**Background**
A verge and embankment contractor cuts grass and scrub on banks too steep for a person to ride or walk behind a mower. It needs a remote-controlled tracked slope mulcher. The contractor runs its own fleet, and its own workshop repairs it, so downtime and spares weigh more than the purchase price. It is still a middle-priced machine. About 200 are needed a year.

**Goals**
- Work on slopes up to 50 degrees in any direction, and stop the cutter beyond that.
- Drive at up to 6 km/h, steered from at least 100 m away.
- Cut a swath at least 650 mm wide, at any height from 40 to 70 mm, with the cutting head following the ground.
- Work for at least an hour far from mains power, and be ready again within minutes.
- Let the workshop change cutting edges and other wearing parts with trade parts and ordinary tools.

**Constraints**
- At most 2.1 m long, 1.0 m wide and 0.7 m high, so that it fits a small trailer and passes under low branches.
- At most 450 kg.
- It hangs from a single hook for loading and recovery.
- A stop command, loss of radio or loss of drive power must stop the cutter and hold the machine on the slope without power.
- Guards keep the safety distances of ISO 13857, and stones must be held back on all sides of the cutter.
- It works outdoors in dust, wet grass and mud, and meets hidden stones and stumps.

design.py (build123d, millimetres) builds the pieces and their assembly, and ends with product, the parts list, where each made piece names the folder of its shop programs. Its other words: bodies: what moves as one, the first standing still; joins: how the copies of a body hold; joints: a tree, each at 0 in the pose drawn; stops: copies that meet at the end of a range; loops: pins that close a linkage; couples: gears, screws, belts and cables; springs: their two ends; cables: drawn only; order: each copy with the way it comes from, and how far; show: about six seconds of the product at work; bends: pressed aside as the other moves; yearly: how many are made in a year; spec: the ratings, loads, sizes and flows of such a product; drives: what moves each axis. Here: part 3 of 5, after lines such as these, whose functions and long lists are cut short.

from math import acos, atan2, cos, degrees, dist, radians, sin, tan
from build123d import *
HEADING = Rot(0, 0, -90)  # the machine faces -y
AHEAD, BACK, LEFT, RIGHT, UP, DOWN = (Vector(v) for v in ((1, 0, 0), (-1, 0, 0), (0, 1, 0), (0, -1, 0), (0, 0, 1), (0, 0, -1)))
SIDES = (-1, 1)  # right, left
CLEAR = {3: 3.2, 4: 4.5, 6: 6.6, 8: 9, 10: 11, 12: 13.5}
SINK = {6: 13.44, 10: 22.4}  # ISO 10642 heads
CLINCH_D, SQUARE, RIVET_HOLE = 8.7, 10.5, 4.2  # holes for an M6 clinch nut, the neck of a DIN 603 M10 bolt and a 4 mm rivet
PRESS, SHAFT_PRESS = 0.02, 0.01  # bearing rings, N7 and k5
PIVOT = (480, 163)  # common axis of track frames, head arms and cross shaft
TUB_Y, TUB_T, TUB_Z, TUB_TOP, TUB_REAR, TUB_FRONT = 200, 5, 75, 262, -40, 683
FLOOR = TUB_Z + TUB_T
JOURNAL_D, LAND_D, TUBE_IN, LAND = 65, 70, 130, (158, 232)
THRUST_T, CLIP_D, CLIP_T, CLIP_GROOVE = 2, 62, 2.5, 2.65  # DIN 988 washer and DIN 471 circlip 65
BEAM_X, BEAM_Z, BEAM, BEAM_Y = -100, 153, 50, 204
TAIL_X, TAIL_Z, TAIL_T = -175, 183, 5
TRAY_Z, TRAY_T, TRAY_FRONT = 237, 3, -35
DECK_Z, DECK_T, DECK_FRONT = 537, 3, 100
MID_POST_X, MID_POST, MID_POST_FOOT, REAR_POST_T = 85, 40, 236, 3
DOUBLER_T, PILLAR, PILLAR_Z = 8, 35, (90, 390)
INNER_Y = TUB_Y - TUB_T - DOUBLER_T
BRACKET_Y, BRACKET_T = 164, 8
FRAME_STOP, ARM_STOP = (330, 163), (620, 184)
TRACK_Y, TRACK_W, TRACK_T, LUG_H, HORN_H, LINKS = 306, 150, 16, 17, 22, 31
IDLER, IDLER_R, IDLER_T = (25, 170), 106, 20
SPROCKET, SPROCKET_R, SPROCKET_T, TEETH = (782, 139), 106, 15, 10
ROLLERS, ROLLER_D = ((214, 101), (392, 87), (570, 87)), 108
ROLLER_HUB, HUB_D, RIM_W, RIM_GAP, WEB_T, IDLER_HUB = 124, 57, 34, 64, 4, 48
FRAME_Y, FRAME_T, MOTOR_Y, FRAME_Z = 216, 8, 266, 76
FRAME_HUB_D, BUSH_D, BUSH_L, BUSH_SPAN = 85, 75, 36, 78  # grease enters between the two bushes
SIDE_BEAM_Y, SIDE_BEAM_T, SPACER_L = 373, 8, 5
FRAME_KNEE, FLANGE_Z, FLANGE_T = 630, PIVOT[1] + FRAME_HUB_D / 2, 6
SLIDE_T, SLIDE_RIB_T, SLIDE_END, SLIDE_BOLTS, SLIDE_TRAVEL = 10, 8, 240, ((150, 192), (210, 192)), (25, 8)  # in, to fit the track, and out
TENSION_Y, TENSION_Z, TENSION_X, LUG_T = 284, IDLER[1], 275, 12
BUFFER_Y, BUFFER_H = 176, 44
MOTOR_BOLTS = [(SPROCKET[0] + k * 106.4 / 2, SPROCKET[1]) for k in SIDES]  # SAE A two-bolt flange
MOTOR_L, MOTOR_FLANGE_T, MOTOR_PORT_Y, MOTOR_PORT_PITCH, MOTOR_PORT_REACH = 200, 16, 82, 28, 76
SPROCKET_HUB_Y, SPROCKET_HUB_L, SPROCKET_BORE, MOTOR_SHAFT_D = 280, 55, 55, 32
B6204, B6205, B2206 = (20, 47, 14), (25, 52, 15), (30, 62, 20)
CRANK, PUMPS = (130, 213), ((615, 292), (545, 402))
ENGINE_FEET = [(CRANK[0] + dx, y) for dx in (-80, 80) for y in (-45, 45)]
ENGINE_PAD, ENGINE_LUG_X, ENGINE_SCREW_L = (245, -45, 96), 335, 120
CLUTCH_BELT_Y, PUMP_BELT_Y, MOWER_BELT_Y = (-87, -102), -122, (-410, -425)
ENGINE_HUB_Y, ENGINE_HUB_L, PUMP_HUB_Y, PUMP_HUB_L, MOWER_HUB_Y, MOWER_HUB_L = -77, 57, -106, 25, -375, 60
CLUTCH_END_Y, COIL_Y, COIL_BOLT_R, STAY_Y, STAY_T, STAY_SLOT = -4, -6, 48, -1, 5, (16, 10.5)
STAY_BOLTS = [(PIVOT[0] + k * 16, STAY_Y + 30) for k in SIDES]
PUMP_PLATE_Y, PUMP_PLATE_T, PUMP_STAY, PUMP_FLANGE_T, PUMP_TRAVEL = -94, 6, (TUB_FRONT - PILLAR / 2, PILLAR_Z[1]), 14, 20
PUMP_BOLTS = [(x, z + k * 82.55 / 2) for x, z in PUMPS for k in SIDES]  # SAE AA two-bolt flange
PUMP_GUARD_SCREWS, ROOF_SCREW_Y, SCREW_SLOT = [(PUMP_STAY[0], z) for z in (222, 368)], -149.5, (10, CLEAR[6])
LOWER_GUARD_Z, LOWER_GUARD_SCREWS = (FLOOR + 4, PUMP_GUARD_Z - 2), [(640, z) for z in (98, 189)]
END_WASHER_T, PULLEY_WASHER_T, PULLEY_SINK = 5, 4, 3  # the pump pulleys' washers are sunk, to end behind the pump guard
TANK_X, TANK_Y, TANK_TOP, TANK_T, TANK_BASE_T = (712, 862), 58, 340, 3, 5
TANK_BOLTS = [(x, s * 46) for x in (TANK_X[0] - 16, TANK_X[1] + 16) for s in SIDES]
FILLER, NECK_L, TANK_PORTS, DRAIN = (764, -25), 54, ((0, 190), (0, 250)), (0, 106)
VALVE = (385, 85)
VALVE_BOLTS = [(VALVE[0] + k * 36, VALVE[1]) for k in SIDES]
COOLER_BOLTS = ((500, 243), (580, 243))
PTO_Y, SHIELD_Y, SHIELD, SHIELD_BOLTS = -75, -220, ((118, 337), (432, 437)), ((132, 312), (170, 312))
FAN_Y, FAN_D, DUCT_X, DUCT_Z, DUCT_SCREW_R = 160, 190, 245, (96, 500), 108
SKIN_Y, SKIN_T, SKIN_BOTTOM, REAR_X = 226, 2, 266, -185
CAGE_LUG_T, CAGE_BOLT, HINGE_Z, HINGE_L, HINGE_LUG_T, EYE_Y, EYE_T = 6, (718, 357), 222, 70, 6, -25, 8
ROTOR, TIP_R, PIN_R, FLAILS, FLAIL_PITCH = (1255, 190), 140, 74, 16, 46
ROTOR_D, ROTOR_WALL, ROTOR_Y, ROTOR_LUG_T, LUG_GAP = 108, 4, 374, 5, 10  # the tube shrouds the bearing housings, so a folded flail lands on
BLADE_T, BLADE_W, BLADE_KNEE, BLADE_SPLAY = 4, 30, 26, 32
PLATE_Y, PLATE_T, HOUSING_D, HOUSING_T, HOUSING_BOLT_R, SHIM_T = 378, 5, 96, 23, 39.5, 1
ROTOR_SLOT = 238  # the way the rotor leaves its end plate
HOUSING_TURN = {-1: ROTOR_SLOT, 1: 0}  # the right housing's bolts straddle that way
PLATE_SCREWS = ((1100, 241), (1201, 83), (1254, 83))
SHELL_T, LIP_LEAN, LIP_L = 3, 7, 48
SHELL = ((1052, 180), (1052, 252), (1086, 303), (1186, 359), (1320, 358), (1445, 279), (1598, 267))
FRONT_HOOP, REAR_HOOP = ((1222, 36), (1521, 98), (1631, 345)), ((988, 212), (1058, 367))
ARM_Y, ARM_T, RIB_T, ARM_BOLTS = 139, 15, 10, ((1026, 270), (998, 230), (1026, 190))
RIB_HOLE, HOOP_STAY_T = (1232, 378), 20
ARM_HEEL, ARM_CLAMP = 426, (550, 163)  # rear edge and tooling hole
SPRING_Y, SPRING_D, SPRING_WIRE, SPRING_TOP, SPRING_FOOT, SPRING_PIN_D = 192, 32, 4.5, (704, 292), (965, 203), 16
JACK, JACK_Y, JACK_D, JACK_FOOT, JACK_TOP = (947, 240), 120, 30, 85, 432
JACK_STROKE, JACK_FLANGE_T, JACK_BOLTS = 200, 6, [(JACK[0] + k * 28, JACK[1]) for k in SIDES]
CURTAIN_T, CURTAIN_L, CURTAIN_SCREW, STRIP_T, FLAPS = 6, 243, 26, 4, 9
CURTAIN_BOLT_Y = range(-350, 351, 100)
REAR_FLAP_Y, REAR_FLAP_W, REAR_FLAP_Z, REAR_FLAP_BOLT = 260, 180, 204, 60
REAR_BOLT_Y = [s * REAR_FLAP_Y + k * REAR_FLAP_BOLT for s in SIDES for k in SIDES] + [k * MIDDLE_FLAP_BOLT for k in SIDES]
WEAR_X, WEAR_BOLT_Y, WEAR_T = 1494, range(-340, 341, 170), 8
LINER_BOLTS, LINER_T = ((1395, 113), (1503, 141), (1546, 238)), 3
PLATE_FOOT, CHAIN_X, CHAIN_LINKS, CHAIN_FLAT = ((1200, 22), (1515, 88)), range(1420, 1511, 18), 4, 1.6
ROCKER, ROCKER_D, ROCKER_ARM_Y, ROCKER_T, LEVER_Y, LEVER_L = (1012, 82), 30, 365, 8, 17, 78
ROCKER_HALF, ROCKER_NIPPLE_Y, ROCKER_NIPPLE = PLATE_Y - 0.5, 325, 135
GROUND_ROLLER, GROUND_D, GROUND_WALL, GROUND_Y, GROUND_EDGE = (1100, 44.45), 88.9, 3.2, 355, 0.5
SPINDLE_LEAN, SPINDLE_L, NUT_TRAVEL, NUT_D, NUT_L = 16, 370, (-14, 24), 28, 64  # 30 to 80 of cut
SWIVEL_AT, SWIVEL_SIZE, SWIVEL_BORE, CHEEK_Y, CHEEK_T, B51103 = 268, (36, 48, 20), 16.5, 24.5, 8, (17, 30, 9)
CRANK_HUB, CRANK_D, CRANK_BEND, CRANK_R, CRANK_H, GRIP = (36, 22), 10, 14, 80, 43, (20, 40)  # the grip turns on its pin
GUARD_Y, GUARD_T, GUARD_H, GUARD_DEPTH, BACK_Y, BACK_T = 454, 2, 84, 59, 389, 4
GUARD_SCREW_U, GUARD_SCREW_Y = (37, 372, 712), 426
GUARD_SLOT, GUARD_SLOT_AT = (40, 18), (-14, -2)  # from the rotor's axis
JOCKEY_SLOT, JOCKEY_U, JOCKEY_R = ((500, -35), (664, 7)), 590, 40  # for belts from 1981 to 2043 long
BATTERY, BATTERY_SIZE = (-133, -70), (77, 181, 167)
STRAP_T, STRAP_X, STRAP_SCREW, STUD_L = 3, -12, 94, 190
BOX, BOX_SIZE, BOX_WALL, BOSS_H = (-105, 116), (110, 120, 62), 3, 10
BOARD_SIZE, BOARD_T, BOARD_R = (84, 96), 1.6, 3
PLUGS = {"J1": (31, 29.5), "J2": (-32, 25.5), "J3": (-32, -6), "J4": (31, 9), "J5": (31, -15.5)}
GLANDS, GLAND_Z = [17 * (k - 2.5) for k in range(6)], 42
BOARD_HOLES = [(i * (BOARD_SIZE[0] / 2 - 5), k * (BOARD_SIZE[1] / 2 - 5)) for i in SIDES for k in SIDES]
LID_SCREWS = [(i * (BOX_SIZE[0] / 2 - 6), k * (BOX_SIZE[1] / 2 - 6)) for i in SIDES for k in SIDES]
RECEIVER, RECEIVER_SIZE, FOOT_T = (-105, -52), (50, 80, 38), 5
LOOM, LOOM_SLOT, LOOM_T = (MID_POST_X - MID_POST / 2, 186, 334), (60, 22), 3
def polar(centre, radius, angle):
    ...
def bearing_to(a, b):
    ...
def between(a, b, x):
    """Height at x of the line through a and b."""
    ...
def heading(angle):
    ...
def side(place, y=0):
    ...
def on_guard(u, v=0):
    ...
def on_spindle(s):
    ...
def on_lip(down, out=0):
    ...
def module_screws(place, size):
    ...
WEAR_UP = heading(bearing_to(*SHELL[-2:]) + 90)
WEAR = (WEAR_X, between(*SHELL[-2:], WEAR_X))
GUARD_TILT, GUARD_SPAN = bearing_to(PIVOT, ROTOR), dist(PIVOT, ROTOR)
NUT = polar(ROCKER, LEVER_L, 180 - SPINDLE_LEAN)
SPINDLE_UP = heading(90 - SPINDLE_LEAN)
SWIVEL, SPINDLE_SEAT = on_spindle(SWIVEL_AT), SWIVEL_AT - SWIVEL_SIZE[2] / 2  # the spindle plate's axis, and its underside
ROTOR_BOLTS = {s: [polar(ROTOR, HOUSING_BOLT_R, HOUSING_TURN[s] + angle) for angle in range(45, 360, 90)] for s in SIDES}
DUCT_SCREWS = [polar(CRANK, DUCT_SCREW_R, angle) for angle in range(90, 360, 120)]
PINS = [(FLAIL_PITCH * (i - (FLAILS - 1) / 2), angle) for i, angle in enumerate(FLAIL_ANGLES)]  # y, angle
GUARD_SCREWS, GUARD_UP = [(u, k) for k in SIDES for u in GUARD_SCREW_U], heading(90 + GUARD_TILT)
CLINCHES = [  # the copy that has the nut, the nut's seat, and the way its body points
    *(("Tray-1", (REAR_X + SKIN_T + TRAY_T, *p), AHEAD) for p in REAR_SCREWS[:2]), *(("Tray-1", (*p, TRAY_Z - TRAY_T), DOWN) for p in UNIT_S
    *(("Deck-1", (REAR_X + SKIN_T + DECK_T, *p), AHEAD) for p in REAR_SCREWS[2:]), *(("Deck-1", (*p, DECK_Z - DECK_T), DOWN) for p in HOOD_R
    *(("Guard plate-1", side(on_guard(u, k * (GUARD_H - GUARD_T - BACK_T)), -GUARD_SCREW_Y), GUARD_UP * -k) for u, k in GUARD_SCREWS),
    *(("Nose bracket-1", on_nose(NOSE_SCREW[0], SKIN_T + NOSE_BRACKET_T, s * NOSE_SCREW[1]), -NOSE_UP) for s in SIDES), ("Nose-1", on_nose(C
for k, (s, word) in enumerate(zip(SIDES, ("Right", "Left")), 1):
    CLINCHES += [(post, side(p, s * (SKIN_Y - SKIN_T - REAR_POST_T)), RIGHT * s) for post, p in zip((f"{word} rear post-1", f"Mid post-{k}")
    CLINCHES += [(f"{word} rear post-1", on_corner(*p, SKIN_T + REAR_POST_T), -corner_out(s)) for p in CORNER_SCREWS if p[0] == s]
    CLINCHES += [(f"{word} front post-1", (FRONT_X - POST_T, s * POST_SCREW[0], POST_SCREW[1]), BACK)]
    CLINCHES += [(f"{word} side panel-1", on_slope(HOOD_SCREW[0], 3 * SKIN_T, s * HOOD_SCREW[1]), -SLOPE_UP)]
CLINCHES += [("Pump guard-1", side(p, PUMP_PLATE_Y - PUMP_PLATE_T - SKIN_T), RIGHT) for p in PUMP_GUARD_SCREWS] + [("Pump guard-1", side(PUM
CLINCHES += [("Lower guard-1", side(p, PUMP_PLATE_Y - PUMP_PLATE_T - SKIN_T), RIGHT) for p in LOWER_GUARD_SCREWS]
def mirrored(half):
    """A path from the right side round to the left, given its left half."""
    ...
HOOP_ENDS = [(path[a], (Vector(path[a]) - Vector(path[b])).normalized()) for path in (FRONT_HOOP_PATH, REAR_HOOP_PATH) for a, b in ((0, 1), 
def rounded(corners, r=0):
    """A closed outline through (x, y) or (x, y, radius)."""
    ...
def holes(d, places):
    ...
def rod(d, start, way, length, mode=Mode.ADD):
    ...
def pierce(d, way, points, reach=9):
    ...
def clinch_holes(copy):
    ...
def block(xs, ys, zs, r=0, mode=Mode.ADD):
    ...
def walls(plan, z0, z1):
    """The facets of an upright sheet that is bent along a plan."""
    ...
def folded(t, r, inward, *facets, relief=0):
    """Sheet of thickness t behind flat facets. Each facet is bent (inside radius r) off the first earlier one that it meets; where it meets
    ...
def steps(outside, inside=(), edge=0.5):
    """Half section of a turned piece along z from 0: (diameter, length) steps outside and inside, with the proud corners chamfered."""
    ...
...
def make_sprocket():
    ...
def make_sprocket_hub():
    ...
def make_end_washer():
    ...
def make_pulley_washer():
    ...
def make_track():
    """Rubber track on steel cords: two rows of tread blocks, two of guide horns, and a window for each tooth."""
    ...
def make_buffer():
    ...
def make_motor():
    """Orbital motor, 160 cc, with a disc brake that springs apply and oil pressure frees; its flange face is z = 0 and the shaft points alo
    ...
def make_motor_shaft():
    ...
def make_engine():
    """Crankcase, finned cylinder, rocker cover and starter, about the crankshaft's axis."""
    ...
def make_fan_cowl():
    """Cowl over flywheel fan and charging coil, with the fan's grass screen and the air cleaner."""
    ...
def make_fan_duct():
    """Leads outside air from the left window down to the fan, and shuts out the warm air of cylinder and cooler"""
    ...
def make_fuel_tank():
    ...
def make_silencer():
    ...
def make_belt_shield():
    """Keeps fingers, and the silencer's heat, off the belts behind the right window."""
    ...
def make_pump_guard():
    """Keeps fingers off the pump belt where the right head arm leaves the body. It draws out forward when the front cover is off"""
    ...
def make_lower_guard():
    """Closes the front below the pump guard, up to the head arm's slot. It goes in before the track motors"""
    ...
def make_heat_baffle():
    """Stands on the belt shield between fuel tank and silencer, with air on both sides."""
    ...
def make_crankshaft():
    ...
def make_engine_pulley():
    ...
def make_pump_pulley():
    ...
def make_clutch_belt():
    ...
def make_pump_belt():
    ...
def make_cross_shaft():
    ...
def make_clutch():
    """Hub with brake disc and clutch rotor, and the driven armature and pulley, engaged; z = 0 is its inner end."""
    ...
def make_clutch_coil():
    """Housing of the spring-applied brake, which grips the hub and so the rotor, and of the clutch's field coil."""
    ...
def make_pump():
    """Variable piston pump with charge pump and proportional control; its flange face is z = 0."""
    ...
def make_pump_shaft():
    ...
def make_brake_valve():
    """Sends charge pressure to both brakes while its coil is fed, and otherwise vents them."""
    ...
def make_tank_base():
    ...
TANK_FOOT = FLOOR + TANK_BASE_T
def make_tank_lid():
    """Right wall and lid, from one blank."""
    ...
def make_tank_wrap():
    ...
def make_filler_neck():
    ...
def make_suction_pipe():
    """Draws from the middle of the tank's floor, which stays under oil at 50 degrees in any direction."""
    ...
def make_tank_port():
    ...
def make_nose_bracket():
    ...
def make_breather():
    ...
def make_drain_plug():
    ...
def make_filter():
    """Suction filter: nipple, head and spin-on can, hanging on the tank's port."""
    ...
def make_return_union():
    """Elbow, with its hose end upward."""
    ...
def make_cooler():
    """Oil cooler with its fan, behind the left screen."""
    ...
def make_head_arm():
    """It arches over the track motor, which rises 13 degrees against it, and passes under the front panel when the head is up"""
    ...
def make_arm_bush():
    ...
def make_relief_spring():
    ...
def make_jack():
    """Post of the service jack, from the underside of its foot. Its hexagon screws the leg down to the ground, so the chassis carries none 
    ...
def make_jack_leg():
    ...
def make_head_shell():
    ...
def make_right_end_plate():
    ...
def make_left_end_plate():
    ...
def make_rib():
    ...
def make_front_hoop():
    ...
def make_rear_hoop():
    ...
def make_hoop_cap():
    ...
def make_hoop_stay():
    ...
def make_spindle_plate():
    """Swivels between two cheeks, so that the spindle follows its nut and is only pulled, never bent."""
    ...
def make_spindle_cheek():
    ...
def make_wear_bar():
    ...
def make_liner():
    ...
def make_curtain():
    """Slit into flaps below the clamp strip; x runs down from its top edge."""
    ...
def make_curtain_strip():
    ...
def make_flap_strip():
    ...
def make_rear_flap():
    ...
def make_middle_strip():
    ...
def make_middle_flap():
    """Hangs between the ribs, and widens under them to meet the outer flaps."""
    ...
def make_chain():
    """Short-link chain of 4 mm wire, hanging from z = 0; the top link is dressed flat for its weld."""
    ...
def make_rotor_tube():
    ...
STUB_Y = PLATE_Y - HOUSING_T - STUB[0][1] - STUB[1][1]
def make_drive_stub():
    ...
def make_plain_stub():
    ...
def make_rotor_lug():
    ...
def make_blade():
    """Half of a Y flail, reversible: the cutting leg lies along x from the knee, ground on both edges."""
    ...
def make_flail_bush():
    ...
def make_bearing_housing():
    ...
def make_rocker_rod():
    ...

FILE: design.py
def make_rocker_tube():
    with BuildPart() as tube:
        add(sawn_tube(ROCKER_D, 4.8, 2 * ROCKER_HALF))
        for s in SIDES:  # grease nipples
            rod(6, (0, 0, ROCKER_HALF + s * ROCKER_NIPPLE_Y), AHEAD, ROCKER_D, Mode.SUBTRACT)
    return tube.part


def make_rocker_arm():
    reach = dist(ROCKER, GROUND_ROLLER)
    with BuildPart() as arm:
        with BuildSketch():
            add(rounded([(-25, -25, 22), (reach + 21, -20, 18), (reach + 21, 20, 18), (-25, 25, 22)]))
            holes(ROCKER_D + 0.3, [(0, 0)])
        extrude(amount=ROCKER_T)
        with Locations((reach, 0, ROCKER_T)):
            CounterSinkHole(CLEAR[10] / 2, SINK[10] / 2, counter_sink_angle=90)
    return arm.part


def make_rocker_lever():
    with BuildPart() as lever:
        with BuildSketch():
            add(rounded([(-25, -25, 22), (LEVER_L + 23, -23, 21), (LEVER_L + 23, 23, 21), (-25, 25, 22)]))
            holes(ROCKER_D + 0.3, [(0, 0)])
            holes(NUT_D + 0.3, [(LEVER_L, 0)])
        extrude(amount=ROCKER_T)
    return lever.part


def make_height_nut():
    """A barrel nut that turns in the levers' eyes; the spindle keeps it in."""
    with BuildPart() as nut:
        revolve(steps([(NUT_D, NUT_L)], edge=1), Axis.Z)
        pierce(16, AHEAD, [(0, 0, NUT_L / 2)], NUT_D)
    return nut.part


def make_crank_hub():
    with BuildPart() as hub:
        revolve(steps([CRANK_HUB], [(16, CRANK_HUB[1])]), Axis.Z)
        rod(8, (0, 0, CRANK_HUB[1] / 2), BACK, CRANK_HUB[0], Mode.SUBTRACT)  # set screw
    return hub.part


CRANK_PATH = [(CRANK_HUB[0] / 2, 0, CRANK_HUB[1] - 7), (CRANK_R, 0, CRANK_HUB[1] - 7), (CRANK_R, 0, CRANK_H)]
CRANK_THREAD = 12


def make_crank():
    return bent_tube(CRANK_PATH, CRANK_D, 0, CRANK_BEND)


def make_grip_pin():
    with BuildPart() as pin:
        revolve(steps([(18, 2), (14, GRIP[1] + 0.4), (18, 3)]), Axis.Z)
        rod(CRANK_D, (0, 0, 0), UP, CRANK_THREAD + 2, Mode.SUBTRACT)
    return pin.part


def make_crank_grip():
    return turned([GRIP], [(14.2, GRIP[1])], 1)


def make_ground_roller():
    return turned([(GROUND_D, 2 * GROUND_Y)], [(GROUND_D - 2 * GROUND_WALL, 2 * GROUND_Y)], GROUND_EDGE)


def make_roller_cap():
    return turned([(GROUND_D - 2 * GROUND_WALL - 0.1, 20)], [(41, 20 - B6204[2]), (B6204[1] - PRESS, B6204[2])])


def make_roller_stub():
    length = ROCKER_ARM_Y - GROUND_Y + B6204[2]
    return turned([(B6204[0] + SHAFT_PRESS, B6204[2]), (28, length - B6204[2])], [(10, length)])


def make_guard_spacer():
    tongue = [polar(polar(ROTOR, r, ROTOR_SLOT), w, ROTOR_SLOT + 90) for r, w in ((70, -24), (178, -24), (178, 22), (70, 22))]
    with BuildPart() as spacer:
        with BuildSketch():
            with Locations(ROTOR):
                RectangleRounded(124, 124, 14)
            add(rounded(tongue, 4))
            holes(42, [ROTOR])
            holes(CLEAR[8], ROTOR_BOLTS[-1])
        extrude(amount=BACK_Y - PLATE_Y - PLATE_T)
    return spacer.part


def guard_outline(less):
    """(u, v) corners along the belt, anticlockwise."""
    h, front = GUARD_H - less, GUARD_SPAN + 94 - less
    lower = [(less - 91, -35), (-43, -h), (front - 36 + less, -h), (front, -57)]
    return lower + [(u, -v) for u, v in lower[::-1]]


def make_guard_plate():
    flanges = [[side(on_guard(u, k * (GUARD_H - GUARD_T)), -y) for u, y in ((10, BACK_Y), (740, BACK_Y), (740, GUARD_SCREW_Y + 14), (10, GUARD_SCREW_Y + 14))] for k in SIDES]
    with BuildPart() as plate:
        add(folded(BACK_T, 4, RIGHT, [side(on_guard(*p), -BACK_Y) for p in guard_outline(GUARD_T)], *flanges))
        with BuildSketch(Plane.XZ.offset(BACK_Y)):
            with Locations(PIVOT):
                Circle(JOURNAL_D / 2)
            with Locations(ROTOR):
                Circle(21)
            with Locations(*ROTOR_BOLTS[-1]):
                Circle(CLEAR[8] / 2)
            ends = [Vector(on_guard(*p)) for p in JOCKEY_SLOT]
            with Locations((ends[0] + ends[1]) / 2):  # the jockey slides to tension the belts
                Rectangle(dist(*JOCKEY_SLOT) + SQUARE, SQUARE, rotation=GUARD_TILT + bearing_to(*JOCKEY_SLOT))
        extrude(amount=BACK_T, mode=Mode.SUBTRACT)
        clinch_holes("Guard plate-1")
    return plate.part


def make_belt_guard():
    rim = [on_guard(*p) for p in guard_outline(0)]
    with BuildPart() as guard:
        add(folded(GUARD_T, 2, LEFT, [side(p, -GUARD_Y) for p in rim],
                   *([side(a, -GUARD_Y), side(b, -GUARD_Y), side(b, GUARD_DEPTH - GUARD_Y), side(a, GUARD_DEPTH - GUARD_Y)] for a, b in zip(rim, rim[1:] + rim[:1])), relief=1.5))
        with BuildSketch(Plane.XZ.offset(GUARD_Y)):
            with Locations(on_guard(GUARD_SPAN + GUARD_SLOT_AT[0], GUARD_SLOT_AT[1])):
                SlotOverall(*GUARD_SLOT, rotation=GUARD_TILT)
        extrude(amount=-GUARD_T, mode=Mode.SUBTRACT)
        pierce(CLEAR[6], GUARD_UP, [side(on_guard(u, k * GUARD_H), -GUARD_SCREW_Y) for u, k in GUARD_SCREWS])
    return guard.part


def make_jockey_sleeve():
    return turned([(24, 44)], [(15, 2), (10.2, 42)])


def make_jockey_wheel():
    return turned([(2 * JOCKEY_R, 36)], [(24.1, 36)], 1)


# ---------------------------------------------------------------- electrics
def feet(size):
    with BuildSketch() as bar:
        RectangleRounded(26, size[1] + 34, 5)
        holes(CLEAR[6], module_screws((0, 0), size))
    return bar.sketch


def module(size):
    """A potted unit with two feet and a sealed, keyed plug."""
    a, b, h = size
    with BuildPart() as unit:
        extrude(feet(size), FOOT_T)
        block((-a / 2, a / 2), (-b / 2, b / 2), (0, h), 3)
        block((-9, 9), (-b / 4, b / 4), (h - 1, h + 14), 2)
    return unit.part


def make_battery():
    a, b, h = BATTERY_SIZE
    with BuildPart() as battery:
        block((-a / 2, a / 2), (-b / 2, b / 2), (0, h), 3)
        for s in SIDES:
            rod(14, (24, s * 72, h), UP, 10)
    return battery.part


def make_battery_strap():
    """Lies on the battery between two studs, well clear of the poles, with a tab down its front and its back."""
    x, y, z, w = BATTERY_SIZE[0] / 2 + STRAP_T + 0.3, STRAP_SCREW + 9, BATTERY_SIZE[2] + STRAP_T, 12
    top = mirrored([(-x, w, z), (STRAP_X - w, w, z), (STRAP_X - w, y, z), (STRAP_X + w, y, z), (STRAP_X + w, w, z), (x, w, z)])
    with BuildPart() as strap:
        add(folded(STRAP_T, 3, DOWN, top, *(facet for k in SIDES for facet in walls([(k * x, -w), (k * x, w)], z - 22, z))))
        pierce(CLEAR[6], UP, [(STRAP_X, s * STRAP_SCREW, z) for s in SIDES])
    return strap.part


def make_relay_box():
    a, b, h = BOX_SIZE
    with BuildPart() as box:
        with BuildSketch():
            RectangleRounded(a, b, 6)
        extrude(amount=h)
        extrude(feet(BOX_SIZE), FOOT_T)
        with BuildSketch(Plane.XY.offset(BOX_WALL)):
            RectangleRounded(a - 2 * BOX_WALL, b - 2 * BOX_WALL, 3)
            holes(11, LID_SCREWS)
        extrude(amount=h, mode=Mode.SUBTRACT)
        for p in BOARD_HOLES:
            rod(7, (*p, 0), UP, BOSS_H)
        pierce(3, UP, [(*p, BOSS_H) for p in BOARD_HOLES], 8)
        pierce(4, UP, [(*p, h) for p in LID_SCREWS], 12)
        for y in GLANDS:
            rod(15, (a / 2 - 1, y, GLAND_Z), AHEAD, 10)
        pierce(9.5, AHEAD, [(a / 2, y, GLAND_Z) for y in GLANDS], 10)
    return box.part


def make_relay_box_lid():
    with BuildPart() as lid:
        with BuildSketch():
            RectangleRounded(*BOX_SIZE[:2], 6)
            holes(CLEAR[4], LID_SCREWS)
        extrude(amount=4)
    return lid.part


def make_relay_board():
    with BuildPart() as board:
        with BuildSketch():
            RectangleRounded(*BOARD_SIZE, BOARD_R)
            holes(CLEAR[3], BOARD_HOLES)
            holes(3, [(PLUGS["J1"][0] + k * 6.2, PLUGS["J1"][1] - 3.2) for k in SIDES])  # pegs of the Mega-Fit supply plug
        extrude(amount=BOARD_T)
    return board.part


def panel_part(thread, behind, head):
    """A control that stands on the deck, z = 0, with its threaded body below."""
    with BuildPart() as control:
        revolve(steps(head, edge=1.5), Axis.Z)
        rod(thread, (0, 0, 0), DOWN, behind)
    return control.part


def make_flasher():
    with BuildPart() as lamp:
        with BuildSketch():
            SlotOverall(112, 30, rotation=90)
        extrude(amount=22)
        fillet(lamp.edges().group_by(Axis.Z)[-1], 8)
        rod(10, (0, 0, 0), DOWN, 16)
    return lamp.part


def make_front_lamp():
    with BuildPart() as lamp:
        block((-12, 32), (-20, 20), (0, 7), 2)
        rod(6, (0, 0, 1), DOWN, 11)
    return lamp.part


def make_throttle():
    with BuildPart() as lever:
        extrude(feet((0, 120)), 3)
        block((-7, 7), (-60, 60), (-32, 0))
        block((-3, 3), (-52, 52), (0, 3), mode=Mode.SUBTRACT)
        block((-1.5, 1.5), (-30, -20), (-1, 20))
        with Locations((0, -25, 30)):
            Cone(8, 12, 26)
    return lever.part


# ---------------------------------------------------------------- standard parts
HEX = {6: (10, 4, 5.2, 7), 8: (13, 5.3, 6.8, 9.2), 10: (16, 6.4, 8.4, 11.4), 12: (18, 7.5, 10.8, 14.4), 16: (24, 10, 14.8, 19.6), 22: (27, 0, 6, 0)}  # flats, head, nut, lock nut
WASHERS = {8: (8.4, 16, 1.6), 10: (10.5, 20, 2), 16: (17, 30, 3)}


def bolt(d, length):
    with BuildPart() as screw:
        extrude(hexagon(HEX[d][0]), HEX[d][1])
        rod(d, (0, 0, 0), DOWN, length)
    return screw.part


def button(d, length):
    with BuildPart() as screw:
        rod(1.75 * d, (0, 0, 0), UP, 0.55 * d)
        fillet(screw.edges().sort_by(Axis.Z)[-1], 0.45 * d)
        rod(d, (0, 0, 0), DOWN, length)
    return screw.part


def sunk(d, length):
    with BuildPart() as screw:
        Cone(d / 2, 1.12 * d, 0.62 * d, align=(Align.CENTER, Align.CENTER, Align.MAX))
        rod(d, (0, 0, 0), DOWN, length)
    return screw.part


def shoulder_screw(length):
    """ISO 7379, 10 on M8; the shoulder stands on z = 0."""
    with BuildPart() as screw:
        revolve(steps([(9.98, length), (16, 7)], edge=0.3), Axis.Z)
        rod(8, (0, 0, 0), DOWN, 13)
    return screw.part


def make_hand_screw():
    """M6 x 10, with a D-ring that folds flat."""
    with BuildPart() as screw:
        with BuildSketch():
            Circle(11)
            Circle(8.5, mode=Mode.SUBTRACT)
            split(bisect_by=Plane.YZ)
        extrude(amount=2.5)
        block((-2.5, 0), (-11, 11), (0, 2.5))
        rod(13, (0, 0, 0), UP, 4)
        rod(6, (0, 0, 0), DOWN, 10)
    return screw.part


def make_rivet():
    """4 x 3, as set."""
    with BuildPart() as rivet:
        for z, way in ((0, UP), (-3, DOWN)):
            add(Solid.make_cone(3.5, 1.5, 2.4, Plane((0, 0, z), z_dir=way)))
        rod(4, (0, 0, 0), DOWN, 3)
    return rivet.part


def carriage_bolt(length):
    """DIN 603 M10."""
    with BuildPart() as screw:
        rod(24, (0, 0, 0), UP, 5)
        fillet(screw.edges().sort_by(Axis.Z)[-1], 4.5)
        block((-5, 5), (-5, 5), (-4, 0))
        rod(10, (0, 0, 0), DOWN, length)
    return screw.part


def grommet(length, width, t):
    """Lines a slot in a sheet that lies from z = 0 to t."""
    with BuildPart() as lining:
        for z, height, grow, mode in ((-2, 2, 4, Mode.ADD), (0, t, 0, Mode.ADD), (t, 2, 4, Mode.ADD), (-2, t + 4, -5, Mode.SUBTRACT)):
            with BuildSketch(Plane.XY.offset(z)) as section:
                SlotOverall(length + grow, width + grow)
            extrude(section.sketch, height, mode=mode)
    return lining.part


def nut(d, lock=False, thin=False):
    with BuildPart() as piece:
        extrude(hexagon(HEX[d][0]), d / 2 if thin else HEX[d][2])
        if lock:
            rod(0.9 * HEX[d][0], (0, 0, 0), UP, HEX[d][3])
        rod(d, (0, 0, 0), UP, 30, Mode.SUBTRACT)
    return piece.part


def ring(bore, outside, width):
    return sawn_tube(outside, (outside - bore) / 2, width)


def inner_ring(size):
    return ring(size[0], size[0] + 8.6, size[2])


def outer_ring(size):
    return ring(size[0] + 9.2, size[1], size[2])


def key(width, height, length):
    """Along z about its middle, with its underside at x = 0."""
    with BuildPart() as piece:
        with BuildSketch(Plane((0, 0, 0), UP, AHEAD)):
            SlotOverall(length, width)
        extrude(amount=height)
    return piece.part


def make_circlip():
    with BuildPart() as clip:
        add(ring(CLIP_D, 74, CLIP_T))
        block((0, 40), (-3, 3), (0, CLIP_T), mode=Mode.SUBTRACT)
    return clip.part


def make_clinch_nut():
    with BuildPart() as piece:
        rod(11, (0, 0, 0), UP, 4)
        rod(CLINCH_D, (0, 0, 0), DOWN, 0.9)
        pierce(6, UP, [(0, 0, 0)])
    return piece.part


def make_nipple():
    with BuildPart() as piece:
        revolve(steps([(8, 4), (4.5, 3), (6.5, 4)]), Axis.Z)
        rod(6, (0, 0, 0), DOWN, 4.5)
    return piece.part


def stud(d, length):
    with BuildPart() as piece:
        rod(d, (0, 0, 0), DOWN, length)
    return piece.part


# ---------------------------------------------------------------- placing
def at(point=(0, 0, 0), way=UP, spin=0):
    """A piece's origin on a point of the machine, with its z along way."""
    way = Vector(way).normalized()
    return HEADING * Plane(Vector(point), LEFT.cross(way) if abs(way.Y) < 0.99 else AHEAD, way).location * Rot(0, 0, spin)


def outward(place, s, y, spin=0):
    """On side s at a place of the side view, y from the middle, with z pointing out of the machine."""
    return at(side(place, s * y), LEFT * s, -s * spin)


def inward(place, s, y, spin=0):
    return outward(place, -s, -y, spin)


def flank(s, y, t):
    """For a plate that is drawn in the side view: on side s from y out to y + t."""
    return at((0, -y if s < 0 else y + t, 0), RIGHT)


def level(s, z, t):
    """For a plate that is drawn in the plan, for the left side: on side s from z up to z + t."""
    return at((0, 0, z if s > 0 else z + t)) * Rot(90 - 90 * s, 0, 0)


def athwart(s, x, t):
    """For a plate that is drawn as (y, z), for the left side: on side s from x forward to x + t."""
    return at((x if s > 0 else x + t, 0, 0), AHEAD * s, 90 * s)


def on_pin(i, z=0):
    """The rotor's frame at flail i: x points out through the pin, z toward the nearer end plate."""
    y, angle = PINS[i]
    return outward(ROTOR, 1 if y > 0 else -1, abs(y) + z, angle)


def copies(piece, places):
    return [place * piece for place in places]


if __name__ == "__main__":
    HUB_Y, IDLER_Y, PLATE_OUT = TRACK_Y - ROLLER_HUB / 2, TRACK_Y - IDLER_HUB / 2, PLATE_Y + PLATE_T
    AXLES = [(p, s) for s in SIDES for p in ROLLERS]
    ROLLER_BEARINGS = [outward(p, s, y) for p, s in AXLES for y in (HUB_Y, HUB_Y + ROLLER_HUB - B6204[2])]
    IDLER_BEARINGS = [outward(IDLER, s, y) for s in SIDES for y in (IDLER_Y, IDLER_Y + IDLER_HUB - B6204[2])]
    SHAFT_BEARINGS = [outward(PIVOT, -1, y) for y in (TUBE_IN, -MOWER_HUB_Y - B6205[2])]
    ROTOR_BEARINGS = [outward(ROTOR, -1, PLATE_Y - HOUSING_T), outward(ROTOR, 1, PLATE_Y - HOUSING_T - SHIM_T)]
    GROUND_BEARINGS = [outward(GROUND_ROLLER, s, GROUND_Y - B6204[2]) for s in SIDES]
    SPROCKET_END, MOWER_END, ENGINE_END, PUMP_END = SPROCKET_HUB_Y + SPROCKET_HUB_L, MOWER_HUB_L - MOWER_HUB_Y, ENGINE_HUB_L - ENGINE_HUB_Y, PUMP_HUB_L - PUMP_HUB_Y - PULLEY_SINK
    SHAFT_ENDS = [*(outward(SPROCKET, s, SPROCKET_END) for s in SIDES), outward(CRANK, -1, ENGINE_END), inward(PIVOT, -1, -CLUTCH_END_Y), *(outward(p, -1, MOWER_END) for p in (PIVOT, ROTOR))]
    KEYS = [outward(PIVOT, -1, 51 - CLUTCH_END_Y), outward(PIVOT, -1, MOWER_END - 31), outward(ROTOR, -1, MOWER_END - 21)]
    LIP_OUT, SPRING_WAY = heading(-LIP_LEAN), heading(bearing_to(SPRING_TOP, SPRING_FOOT))
    CURTAIN_HOLES = [at(side(on_lip(CURTAIN_SCREW), y), LIP_OUT) for y in CURTAIN_BOLT_Y] + [at((SHELL[0][0], y, REAR_FLAP_Z), BACK) for y in REAR_BOLT_Y]
    FLIP, RACE_SEAT = Rot(180, 0, 0), SPINDLE_SEAT + SWIVEL_SIZE[2]
    HUB_SEAT, PUMP_SEAT = RACE_SEAT + B51103[2] + 8, -PUMP_PLATE_Y - PUMP_FLANGE_T
    THRUST_SEATS = [outward(PIVOT, s, LAND[1] + BUSH_SPAN) for s in SIDES] + [inward(PIVOT, s, ARM_Y) for s in SIDES]
    RIB_SEATS = [outward(p, s, ARM_Y + ARM_T + RIB_T) for s in SIDES for p in ARM_BOLTS]
    along_spindle = lambda s: at(side(on_spindle(s)), SPINDLE_UP)
    on_crank = lambda z: along_spindle(HUB_SEAT) * Pos(0, CRANK_R, CRANK_H - CRANK_THREAD + z)
    on_box = lambda p, z: at((BOX[0] + p[0], BOX[1] + p[1], TRAY_Z + z))
    on_deck = lambda p, z=0: at((*p, DECK_Z + z))
    assembly = Compound(children=[
        at() * make_tub(),  # Tub-1
        *copies(make_doubler(), [flank(s, INNER_Y, DOUBLER_T) for s in SIDES]),  # Doubler
        *copies(make_pillar(), [at((TUB_FRONT - PILLAR / 2, s * (TUB_Y - TUB_T - PILLAR / 2), PILLAR_Z[0])) for s in SIDES]),  # Pillar
        outward(PIVOT, -1, TUBE_IN) * make_shaft_housing(),  # Shaft housing-1
        outward(PIVOT, 1, TUBE_IN) * make_pivot_tube(),  # Pivot tube-1
        *copies(make_stop_pin(), [inward(FRAME_STOP, s, FRAME_Y) for s in SIDES]),  # Stop pin
        *copies(make_arm_stop(), [inward(ARM_STOP, s, TUB_Y) for s in SIDES]),  # Arm stop
        inward((BEAM_X, BEAM_Z), 1, BEAM_Y) * make_rear_beam(),  # Rear beam-1
        at() * make_tail_plate(),  # Tail plate-1
        at((TAIL_X - EYE_T, 0, TAIL_Z - 10), AHEAD, 90) * make_tow_eye(),  # Tow eye-1
        *copies(make_hinge_lug(), [flank(s, HINGE_L / 2, HINGE_LUG_T) for s in SIDES]),  # Hinge lug
        at() * make_tray(),  # Tray-1
        at() * make_right_rear_post(),  # Right rear post-1
        at() * make_left_rear_post(),  # Left rear post-1
        *copies(make_mid_post(), [at((MID_POST_X, s * TUB_Y, 0), UP, 90 - 90 * s) for s in SIDES]),  # Mid post
        athwart(1, LOOM[0] - LOOM_T, LOOM_T) * make_loom_guide(),  # Loom guide-1
        at(LOOM, BACK) * grommet(*LOOM_SLOT, LOOM_T),  # Loom grommet-1
        at() * make_deck(),  # Deck-1
        at() * make_right_front_post(),  # Right front post-1
        at() * make_left_front_post(),  # Left front post-1

        *copies(make_cage_bracket(), [flank(s, BRACKET_Y, BRACKET_T) for s in SIDES]),  # Cage bracket
        *copies(make_spring_pin(), [outward(SPRING_TOP, s, BRACKET_Y) for s in SIDES]),  # Spring pin
        flank(-1, -PUMP_PLATE_Y, PUMP_PLATE_T) * make_pump_plate(),  # Pump plate-1
        at(side(PUMP_STAY)) * make_pump_stay(),  # Pump stay-1
        at((ENGINE_LUG_X, *ENGINE_PAD[1:]), AHEAD, 90) * make_engine_lug(),  # Engine lug-1
        *copies(make_clinch_nut(), [at(seat, way) for _, seat, way in CLINCHES]),  # Clinch nut

        at() * make_right_track_frame(),  # Right track frame-1
        at() * make_left_track_frame(),  # Left track frame-1
        *copies(make_frame_hub(), [outward(PIVOT, s, FRAME_Y - FRAME_T, 180) for s in SIDES]),  # Frame hub
        *copies(make_frame_flange(), [level(s, FLANGE_Z, FLANGE_T) for s in SIDES]),  # Frame flange
        *copies(make_frame_bush(), [outward(PIVOT, s, LAND[1] + y) for s in SIDES for y in (0, BUSH_SPAN - BUSH_L)]),  # Frame bush
        *copies(ring(JOURNAL_D, 85, THRUST_T), THRUST_SEATS),  # Thrust washer
        *copies(make_circlip(), [place * Pos(0, 0, THRUST_T + 0.25) for place in THRUST_SEATS]),  # Circlip
        *copies(make_nipple(), [*(at(side(PIVOT, s * (LAND[1] + BUSH_SPAN / 2)) + BACK * FRAME_HUB_D / 2, BACK) for s in SIDES), outward(ROTOR, 1, PLATE_OUT),
                                *(at((ARM_HEEL, s * (ARM_Y + ARM_T / 2), PIVOT[1]), BACK) for s in SIDES),
                                *(at(side(polar(ROCKER, ROCKER_D / 2, ROCKER_NIPPLE), s * ROCKER_NIPPLE_Y), heading(ROCKER_NIPPLE)) for s in SIDES)]),  # Grease nipple
        *copies(make_roller_axle(), [outward(p, s, FRAME_Y - FRAME_T) for p, s in AXLES]),  # Roller axle
        *copies(make_roller_hub(), [outward(p, s, HUB_Y) for p, s in AXLES]),  # Roller hub
        *copies(make_roller_web(), [outward(p, s * k, k * TRACK_Y + RIM_GAP / 2) for p, s in AXLES for k in SIDES]),  # Roller web
        *copies(make_roller_rim(), [outward(p, s * k, k * TRACK_Y + RIM_GAP / 2) for p, s in AXLES for k in SIDES]),  # Roller rim
        *copies(inner_ring(B6204), ROLLER_BEARINGS),  # Roller inner ring
        *copies(outer_ring(B6204), ROLLER_BEARINGS),  # Roller outer ring
        *copies(make_roller_sleeve(), [outward(p, s, HUB_Y + B6204[2]) for p, s in AXLES]),  # Roller sleeve
        *copies(make_spacer_ring(), [outward(p, s, HUB_Y + ROLLER_HUB) for p, s in AXLES] + [outward(IDLER, s, IDLER_Y + IDLER_HUB) for s in SIDES]),  # Spacer ring
        outward((0, 0), -1, SIDE_BEAM_Y) * make_right_side_beam(),  # Right side beam-1
        outward((0, 0), 1, SIDE_BEAM_Y) * make_left_side_beam(),  # Left side beam-1
        *copies(sunk(10, 25), [outward(p, s, SIDE_BEAM_Y + SIDE_BEAM_T) for p, s in AXLES] + [outward(GROUND_ROLLER, s, ROCKER_ARM_Y + ROCKER_T) for s in SIDES]),  # Axle screw
        *copies(make_idler_slide(), [flank(s, FRAME_Y, SLIDE_T) for s in SIDES]),  # Idler slide
        *copies(make_slide_rib(), [level(s, TENSION_Z - SLIDE_RIB_T / 2, SLIDE_RIB_T) for s in SIDES]),  # Slide rib
        *copies(make_tension_pad(), [at((SLIDE_END - LUG_T, s * (TENSION_Y - 2), TENSION_Z), AHEAD) for s in SIDES]),  # Tension pad
        *copies(make_tension_lug(), [athwart(s, TENSION_X, LUG_T) for s in SIDES]),  # Tension lug
        *copies(bolt(12, 70), [at((SLIDE_END + 70, s * TENSION_Y, TENSION_Z), AHEAD) for s in SIDES]),  # Tension screw
        *copies(nut(12), [*(at((TENSION_X + LUG_T, s * TENSION_Y, TENSION_Z), AHEAD) for s in SIDES), at((ENGINE_LUG_X, *ENGINE_PAD[1:]), BACK)]),  # Tension nut
        *copies(carriage_bolt(35), [inward(p, s, FRAME_Y - FRAME_T) for s in SIDES for p in SLIDE_BOLTS]),  # Slide bolt
        *copies(ring(*WASHERS[10]), [outward(p, s, FRAME_Y + SLIDE_T) for s in SIDES for p in SLIDE_BOLTS]),  # Slide washer
        *copies(nut(10, True), [outward(p, s, FRAME_Y + SLIDE_T + 2) for s in SIDES for p in SLIDE_BOLTS]),  # Slide nut
        *copies(make_idler_axle(), [outward(IDLER, s, FRAME_Y + 3) for s in SIDES]),  # Idler axle
        *copies(make_idler_hub(), [outward(IDLER, s, IDLER_Y) for s in SIDES]),  # Idler hub
        *copies(make_idler_wheel(), [outward(IDLER, s, TRACK_Y - IDLER_T / 2) for s in SIDES]),  # Idler wheel
        *copies(inner_ring(B6204), IDLER_BEARINGS),  # Idler inner ring
        *copies(outer_ring(B6204), IDLER_BEARINGS),  # Idler outer ring
        *copies(make_idler_sleeve(), [outward(IDLER, s, IDLER_Y + B6204[2]) for s in SIDES]),  # Idler sleeve
        *copies(nut(16, True), [outward(IDLER, s, IDLER_Y + IDLER_HUB + SPACER_L) for s in SIDES]),  # Idler nut
        *copies(make_motor(), [outward(SPROCKET, s, MOTOR_Y) for s in SIDES]),  # Track motor
        *copies(make_motor_shaft(), [outward(SPROCKET, s, MOTOR_Y - 30) for s in SIDES]),  # Motor shaft
        *copies(bolt(12, 45), [outward(p, s, MOTOR_Y + FRAME_T) for s in SIDES for p in MOTOR_BOLTS]),  # Motor bolt
        *copies(nut(12, True), [inward(p, s, MOTOR_Y - MOTOR_FLANGE_T) for s in SIDES for p in MOTOR_BOLTS]),  # Motor nut
        *copies(make_sprocket_hub(), [outward(SPROCKET, s, SPROCKET_HUB_Y) for s in SIDES]),  # Sprocket hub
        *copies(make_sprocket(), [outward(SPROCKET, s, TRACK_Y - SPROCKET_T / 2) for s in SIDES]),  # Sprocket
        *copies(key(10, 8, 45), [outward(SPROCKET, s, SPROCKET_END - 27.5) * Pos(11, 0, 0) for s in SIDES]),  # Sprocket key
        *copies(key(8, 7, 32), [place * Pos(8.5, 0, 0) for place in KEYS]),  # Key
        *copies(make_end_washer(), SHAFT_ENDS),  # End washer
        *copies(ring(10.7, 16.6, 2), [place * Pos(0, 0, END_WASHER_T) for place in SHAFT_ENDS]),  # Lock washer
        *copies(bolt(10, 25), [place * Pos(0, 0, END_WASHER_T + 2) for place in SHAFT_ENDS]),  # End bolt
        *copies(make_track(), [at((0, s * TRACK_Y, 0), RIGHT) for s in SIDES]),  # Track
        *copies(make_buffer(), [at((BEAM_X, s * BUFFER_Y, FRAME_Z + FRAME_T)) for s in SIDES]),  # Buffer

        at(side(CRANK)) * make_engine(),  # Engine-1
        at(side(CRANK)) * make_fan_cowl(),  # Fan cowl-1
        at(side(CRANK)) * make_fuel_tank(),  # Fuel tank-1
        at(side(CRANK)) * make_silencer(),  # Silencer-1
        at() * make_fan_duct(),  # Fan duct-1
        *copies(button(6, 10), [outward(p, 1, FAN_Y + SKIN_T) for p in DUCT_SCREWS]),  # Duct screw
        at((DUCT_X, *LOOM[1:]), BACK) * grommet(*LOOM_SLOT, SKIN_T),  # Duct grommet-1
        outward(CRANK, -1, 15) * make_crankshaft(),  # Crankshaft-1
        *copies(ring(*WASHERS[10]), [at((x, y, TUB_Z), DOWN) for x, y in ENGINE_FEET]),  # Engine washer
        *copies(bolt(10, 30), [at((x, y, TUB_Z - 2), DOWN) for x, y in ENGINE_FEET]),  # Engine bolt
        at(Vector(ENGINE_PAD) + AHEAD * ENGINE_SCREW_L, AHEAD) * bolt(12, ENGINE_SCREW_L),  # Engine screw-1
        outward(CRANK, -1, ENGINE_END - 25) * Pos(9.1, 0, 0) * key(6.35, 6.35, 40),  # Engine key-1
        outward(CRANK, -1, -ENGINE_HUB_Y) * make_engine_pulley(),  # Engine pulley-1
        *copies(make_clutch_belt(), [at((0, y, 0), RIGHT) for y in CLUTCH_BELT_Y]),  # Clutch belt
        at((0, PUMP_BELT_Y, 0), RIGHT) * make_pump_belt(),  # Pump belt-1
        at() * make_pump_guard(),  # Pump guard-1
        at() * make_lower_guard(),  # Lower guard-1
        *copies(button(6, 12), [*(inward(p, -1, -PUMP_PLATE_Y) for p in PUMP_GUARD_SCREWS), at(side(PUMP_STAY, ROOF_SCREW_Y) + UP * PUMP_PLATE_T),
                                *(inward(p, -1, -PUMP_PLATE_Y) for p in LOWER_GUARD_SCREWS)]),  # Pump guard screw
        at() * make_belt_shield(),  # Belt shield-1
        at() * make_heat_baffle(),  # Heat baffle-1
        outward(PIVOT, -1, 1 - CLUTCH_END_Y) * make_cross_shaft(),  # Cross shaft-1
        *copies(inner_ring(B6205), SHAFT_BEARINGS),  # Shaft inner ring
        *copies(outer_ring(B6205), SHAFT_BEARINGS),  # Shaft outer ring
        outward(PIVOT, -1, -CLUTCH_END_Y) * make_clutch(),  # Clutch-1
        outward(PIVOT, -1, -COIL_Y) * make_clutch_coil(),  # Clutch coil-1
        at() * make_clutch_stay(),  # Clutch stay-1
        at((PIVOT[0], COIL_Y, PIVOT[1] - COIL_BOLT_R), LEFT) * shoulder_screw(16),  # Coil bolt-1
        *copies(make_pump(), [outward(p, -1, -PUMP_PLATE_Y) for p in PUMPS]),  # Pump
        *copies(make_pump_shaft(), [outward(p, -1, -PUMP_PLATE_Y - 20) for p in PUMPS]),  # Pump shaft
        *copies(ring(*WASHERS[10]), [inward(p, -1, PUMP_SEAT) for p in PUMP_BOLTS]),  # Pump washer
        *copies(carriage_bolt(35), [outward(p, -1, PUMP_PLATE_T - PUMP_PLATE_Y) for p in PUMP_BOLTS]),  # Pump bolt
        *copies(nut(10, True), [inward(p, -1, PUMP_SEAT - 2) for p in PUMP_BOLTS]),  # Pump nut
        *copies(key(5, 5, 16), [outward(p, -1, PUMP_END - 13) * Pos(4.5, 0, 0) for p in PUMPS]),  # Pump key
        *copies(make_pump_pulley(), [outward(p, -1, -PUMP_HUB_Y) for p in PUMPS]),  # Pump pulley
        *copies(make_pulley_washer(), [outward(p, -1, PUMP_END) for p in PUMPS]),  # Pulley washer
        *copies(sunk(6, 16), [outward(p, -1, PUMP_END + PULLEY_WASHER_T) for p in PUMPS]),  # Pulley screw
        at((*VALVE, FLOOR)) * make_brake_valve(),  # Brake valve-1
        at((0, 0, FLOOR)) * make_tank_base(),  # Tank base-1
        at() * make_tank_lid(),  # Tank lid-1
        at() * make_tank_wrap(),  # Tank wrap-1
        at((*FILLER, TANK_TOP - TANK_T)) * make_filler_neck(),  # Filler neck-1
        *copies(make_tank_port(), [*(at((TANK_X[0] + TANK_T, *p), BACK) for p in TANK_PORTS), at((TANK_X[1] - TANK_T, *DRAIN), AHEAD)]),  # Tank port
        at() * make_suction_pipe(),  # Suction pipe-1
        at((TANK_X[1] + 15 - 12, *DRAIN), AHEAD) * make_drain_plug(),  # Drain plug-1
        at() * make_nose_bracket(),  # Nose bracket-1
        *copies(bolt(8, 20), [at((*p, TANK_FOOT)) for p in TANK_BOLTS] + [at((*p, FLOOR + STAY_T)) for p in STAY_BOLTS] + [at((*p, FLOOR + FOOT_T)) for p in VALVE_BOLTS]),  # Floor bolt
        *copies(nut(8, True), [at((*p, TUB_Z), DOWN) for p in TANK_BOLTS + STAY_BOLTS + VALVE_BOLTS]),  # Floor nut
        *copies(bolt(8, 12), [inward(p, 1, INNER_Y - 4) for p in COOLER_BOLTS] + [outward(p, -1, SKIN_T - PTO_Y) for p in SHIELD_BOLTS]),  # Short bolt
        at((*FILLER, TANK_TOP + NECK_L - 14)) * make_breather(),  # Breather-1
        at((TANK_X[0] - 15, *TANK_PORTS[0]), BACK) * make_filter(),  # Oil filter-1
        at((TANK_X[0] - 15, *TANK_PORTS[1]), BACK) * make_return_union(),  # Return union-1
        at() * make_cooler(),  # Oil cooler-1

        *copies(make_head_arm(), [flank(s, ARM_Y, ARM_T) for s in SIDES]),  # Head arm
        *copies(make_arm_bush(), [outward(PIVOT, s, ARM_Y, 180) for s in SIDES]),  # Arm bush
        *copies(make_arm_pin(), [outward(SPRING_FOOT, s, ARM_Y) for s in SIDES]),  # Arm pin
        *copies(make_relief_spring(), [at(side(SPRING_TOP, s * SPRING_Y) + SPRING_WAY * SPRING_PIN_D / 2, SPRING_WAY) for s in SIDES]),  # Relief spring
        at((JACK[0], JACK_Y, JACK_FOOT)) * make_jack(),  # Jack-1
        at((JACK[0], JACK_Y, JACK_FOOT)) * make_jack_leg(),  # Jack leg-1
        *copies(bolt(10, 20), [inward(p, 1, ARM_Y - JACK_FLANGE_T) for p in JACK_BOLTS]),  # Jack bolt
        *copies(ring(13, 19.5, 2), RIB_SEATS),  # Head washer
        *copies(bolt(12, 25), [place * Pos(0, 0, 2) for place in RIB_SEATS] + [outward(ROCKER, s, PLATE_OUT) for s in SIDES]),  # Head bolt
        at() * make_head_shell(),  # Head shell-1
        flank(-1, PLATE_Y, PLATE_T) * make_right_end_plate(),  # Right end plate-1
        flank(1, PLATE_Y, PLATE_T) * make_left_end_plate(),  # Left end plate-1
        *copies(make_rib(), [flank(s, ARM_Y + ARM_T, RIB_T) for s in SIDES]),  # Rib
        at() * make_front_hoop(),  # Front hoop-1
        at() * make_rear_hoop(),  # Rear hoop-1
        *copies(make_hoop_cap(), [at(*end) for end in HOOP_ENDS]),  # Hoop cap
        flank(-1, -HOOP_STAY_T / 2, HOOP_STAY_T) * make_hoop_stay(),  # Hoop stay-1
        *copies(make_spindle_cheek(), [outward(SWIVEL, s, CHEEK_Y, bearing_to(SWIVEL, REAR_HOOP[1])) for s in SIDES]),  # Spindle cheek
        along_spindle(SPINDLE_SEAT) * make_spindle_plate(),  # Spindle plate-1
        *copies(shoulder_screw(10), [outward(SWIVEL, s, SWIVEL_SIZE[1] / 2) for s in SIDES]),  # Swivel screw
        *copies(ring(*WASHERS[8]), [outward(p, 1, PLATE_OUT) for p in PLATE_SCREWS]),  # Plate washer
        *copies(bolt(8, 8), [outward(p, 1, PLATE_OUT + WASHERS[8][2]) for p in PLATE_SCREWS]),  # Plate screw
        *copies(make_chain(), [at((x, s * (PLATE_Y - CHAIN_FLAT), between(*PLATE_FOOT, x) + 13)) for s in SIDES for x in CHAIN_X]),  # Chain
        at(side(WEAR) - WEAR_UP * (SHELL_T + WEAR_T), WEAR_UP) * make_wear_bar(),  # Wear bar-1
        *copies(button(8, 12), [at(side(WEAR, y), WEAR_UP) for y in WEAR_BOLT_Y]),  # Dome screw
        *copies(make_liner(), [flank(s, PLATE_Y - LINER_T, LINER_T) for s in SIDES]),  # Liner
        *copies(button(8, 20), [inward(p, s, PLATE_Y - LINER_T) for s in SIDES for p in LINER_BOLTS]),  # Liner screw
        *copies(nut(8, True), [outward(p, s, PLATE_OUT) for s in SIDES for p in LINER_BOLTS]),  # Liner nut
        at(side(SHELL[-1]), LIP_OUT) * make_curtain(),  # Curtain-1
        at(side(on_lip(CURTAIN_SCREW, CURTAIN_T)), LIP_OUT) * make_curtain_strip(),  # Curtain strip-1
        *copies(make_rear_flap(), [at((SHELL[0][0], s * REAR_FLAP_Y, REAR_FLAP_Z), BACK) for s in SIDES]),  # Rear flap
        *copies(make_flap_strip(), [at((SHELL[0][0] - CURTAIN_T, s * REAR_FLAP_Y, REAR_FLAP_Z), BACK) for s in SIDES]),  # Flap strip
        at((SHELL[0][0], 0, REAR_FLAP_Z), BACK) * make_middle_flap(),  # Middle flap-1
        at((SHELL[0][0] - CURTAIN_T, 0, REAR_FLAP_Z), BACK) * make_middle_strip(),  # Middle strip-1
        *copies(bolt(8, 25), [place * Pos(0, 0, CURTAIN_T + STRIP_T) for place in CURTAIN_HOLES]),  # Curtain bolt
        *copies(nut(8, True), [place * Pos(0, 0, -SHELL_T) * FLIP for place in CURTAIN_HOLES]),  # Curtain nut
        inward(ROTOR, 1, ROTOR_Y) * make_rotor_tube(),  # Rotor tube-1
        outward(ROTOR, -1, STUB_Y) * make_drive_stub(),  # Drive stub-1
        outward(ROTOR, 1, STUB_Y) * make_plain_stub(),  # Plain stub-1
        *copies(make_rotor_lug(), [on_pin(i, z) for i in range(FLAILS) for z in (-LUG_GAP / 2 - ROTOR_LUG_T, LUG_GAP / 2)]),  # Rotor lug
        *copies(make_flail_bush(), [on_pin(i, -LUG_GAP / 2) * Pos(PIN_R, 0, 0) for i in range(FLAILS)]),  # Flail bush
        *copies(make_blade(), [on_pin(i) * Rot(turn, 0, 0) * Pos(PIN_R + BLADE_KNEE, 0, 0.3) * Rot(0, -BLADE_SPLAY, 0) for i in range(FLAILS) for turn in (0, 180)]),  # Blade
        *copies(bolt(10, 35), [on_pin(i, LUG_GAP / 2 + ROTOR_LUG_T) * Pos(PIN_R, 0, 0) for i in range(FLAILS)]),  # Flail bolt
        *copies(nut(10, True), [on_pin(i, -LUG_GAP / 2 - ROTOR_LUG_T) * Pos(PIN_R, 0, 0) * FLIP for i in range(FLAILS)]),  # Flail nut
        *copies(inner_ring(B2206), ROTOR_BEARINGS),  # Rotor inner ring
        *copies(outer_ring(B2206), ROTOR_BEARINGS),  # Rotor outer ring
        outward(ROTOR, 1, PLATE_Y - HOUSING_T + B2206[2] - SHIM_T) * ring(50, 61.8, SHIM_T),  # Rotor shim-1
        *copies(make_bearing_housing(), [inward(ROTOR, s, PLATE_Y, HOUSING_TURN[s]) for s in SIDES]),  # Bearing housing
        *copies(bolt(8, 35), [outward(p, -1, BACK_Y + BACK_T) for p in ROTOR_BOLTS[-1]]),  # Long housing bolt
        *copies(bolt(8, 20), [outward(p, 1, PLATE_OUT) for p in ROTOR_BOLTS[1]]),  # Housing bolt
        inward(ROCKER, 1, PLATE_Y) * make_rocker_rod(),  # Rocker rod-1
        inward(ROCKER, 1, ROCKER_HALF, ROCKER_NIPPLE) * make_rocker_tube(),  # Rocker tube-1
        *copies(make_rocker_arm(), [outward(ROCKER, s, ROCKER_ARM_Y, bearing_to(ROCKER, GROUND_ROLLER)) for s in SIDES]),  # Rocker arm
        *copies(make_rocker_lever(), [outward(ROCKER, s, LEVER_Y, 180 - SPINDLE_LEAN) for s in SIDES]),  # Rocker lever
        inward(GROUND_ROLLER, 1, GROUND_Y) * make_ground_roller(),  # Ground roller-1
        *copies(make_roller_cap(), [outward(GROUND_ROLLER, s, GROUND_Y - 20) for s in SIDES]),  # Roller cap
        *copies(inner_ring(B6204), GROUND_BEARINGS),  # Ground inner ring
        *copies(outer_ring(B6204), GROUND_BEARINGS),  # Ground outer ring
        *copies(make_roller_stub(), GROUND_BEARINGS),  # Roller stub
        outward(NUT, 1, -NUT_L / 2, 90 - SPINDLE_LEAN) * make_height_nut(),  # Height nut-1
        along_spindle(HUB_SEAT + CRANK_HUB[1]) * stud(16, SPINDLE_L),  # Spindle-1
        *copies(nut(16, True), [along_spindle(NUT_TRAVEL[0] - NUT_D / 2) * FLIP, along_spindle(NUT_TRAVEL[1] + NUT_D / 2), along_spindle(SPINDLE_SEAT - 3) * FLIP]),  # Spindle stop
        along_spindle(SPINDLE_SEAT - 3) * ring(*WASHERS[16]),  # Spindle washer-1
        along_spindle(RACE_SEAT) * ring(*B51103[:2], B51103[2] / 2),  # Lower race-1
        along_spindle(RACE_SEAT + B51103[2] / 2) * ring(*B51103[:2], B51103[2] / 2),  # Upper race-1
        along_spindle(HUB_SEAT) * make_crank_hub(),  # Crank hub-1
        along_spindle(HUB_SEAT) * Rot(0, 0, 90) * make_crank(),  # Crank-1
        on_crank(0) * make_grip_pin(),  # Grip pin-1
        on_crank(2.2) * make_crank_grip(),  # Crank grip-1
        along_spindle(RACE_SEAT + B51103[2]) * nut(16, thin=True),  # Crank nut-1
        along_spindle(HUB_SEAT + CRANK_HUB[1] / 2) * Rot(0, -90, 0) * Pos(0, 0, 18) * stud(8, 10),  # Set screw-1
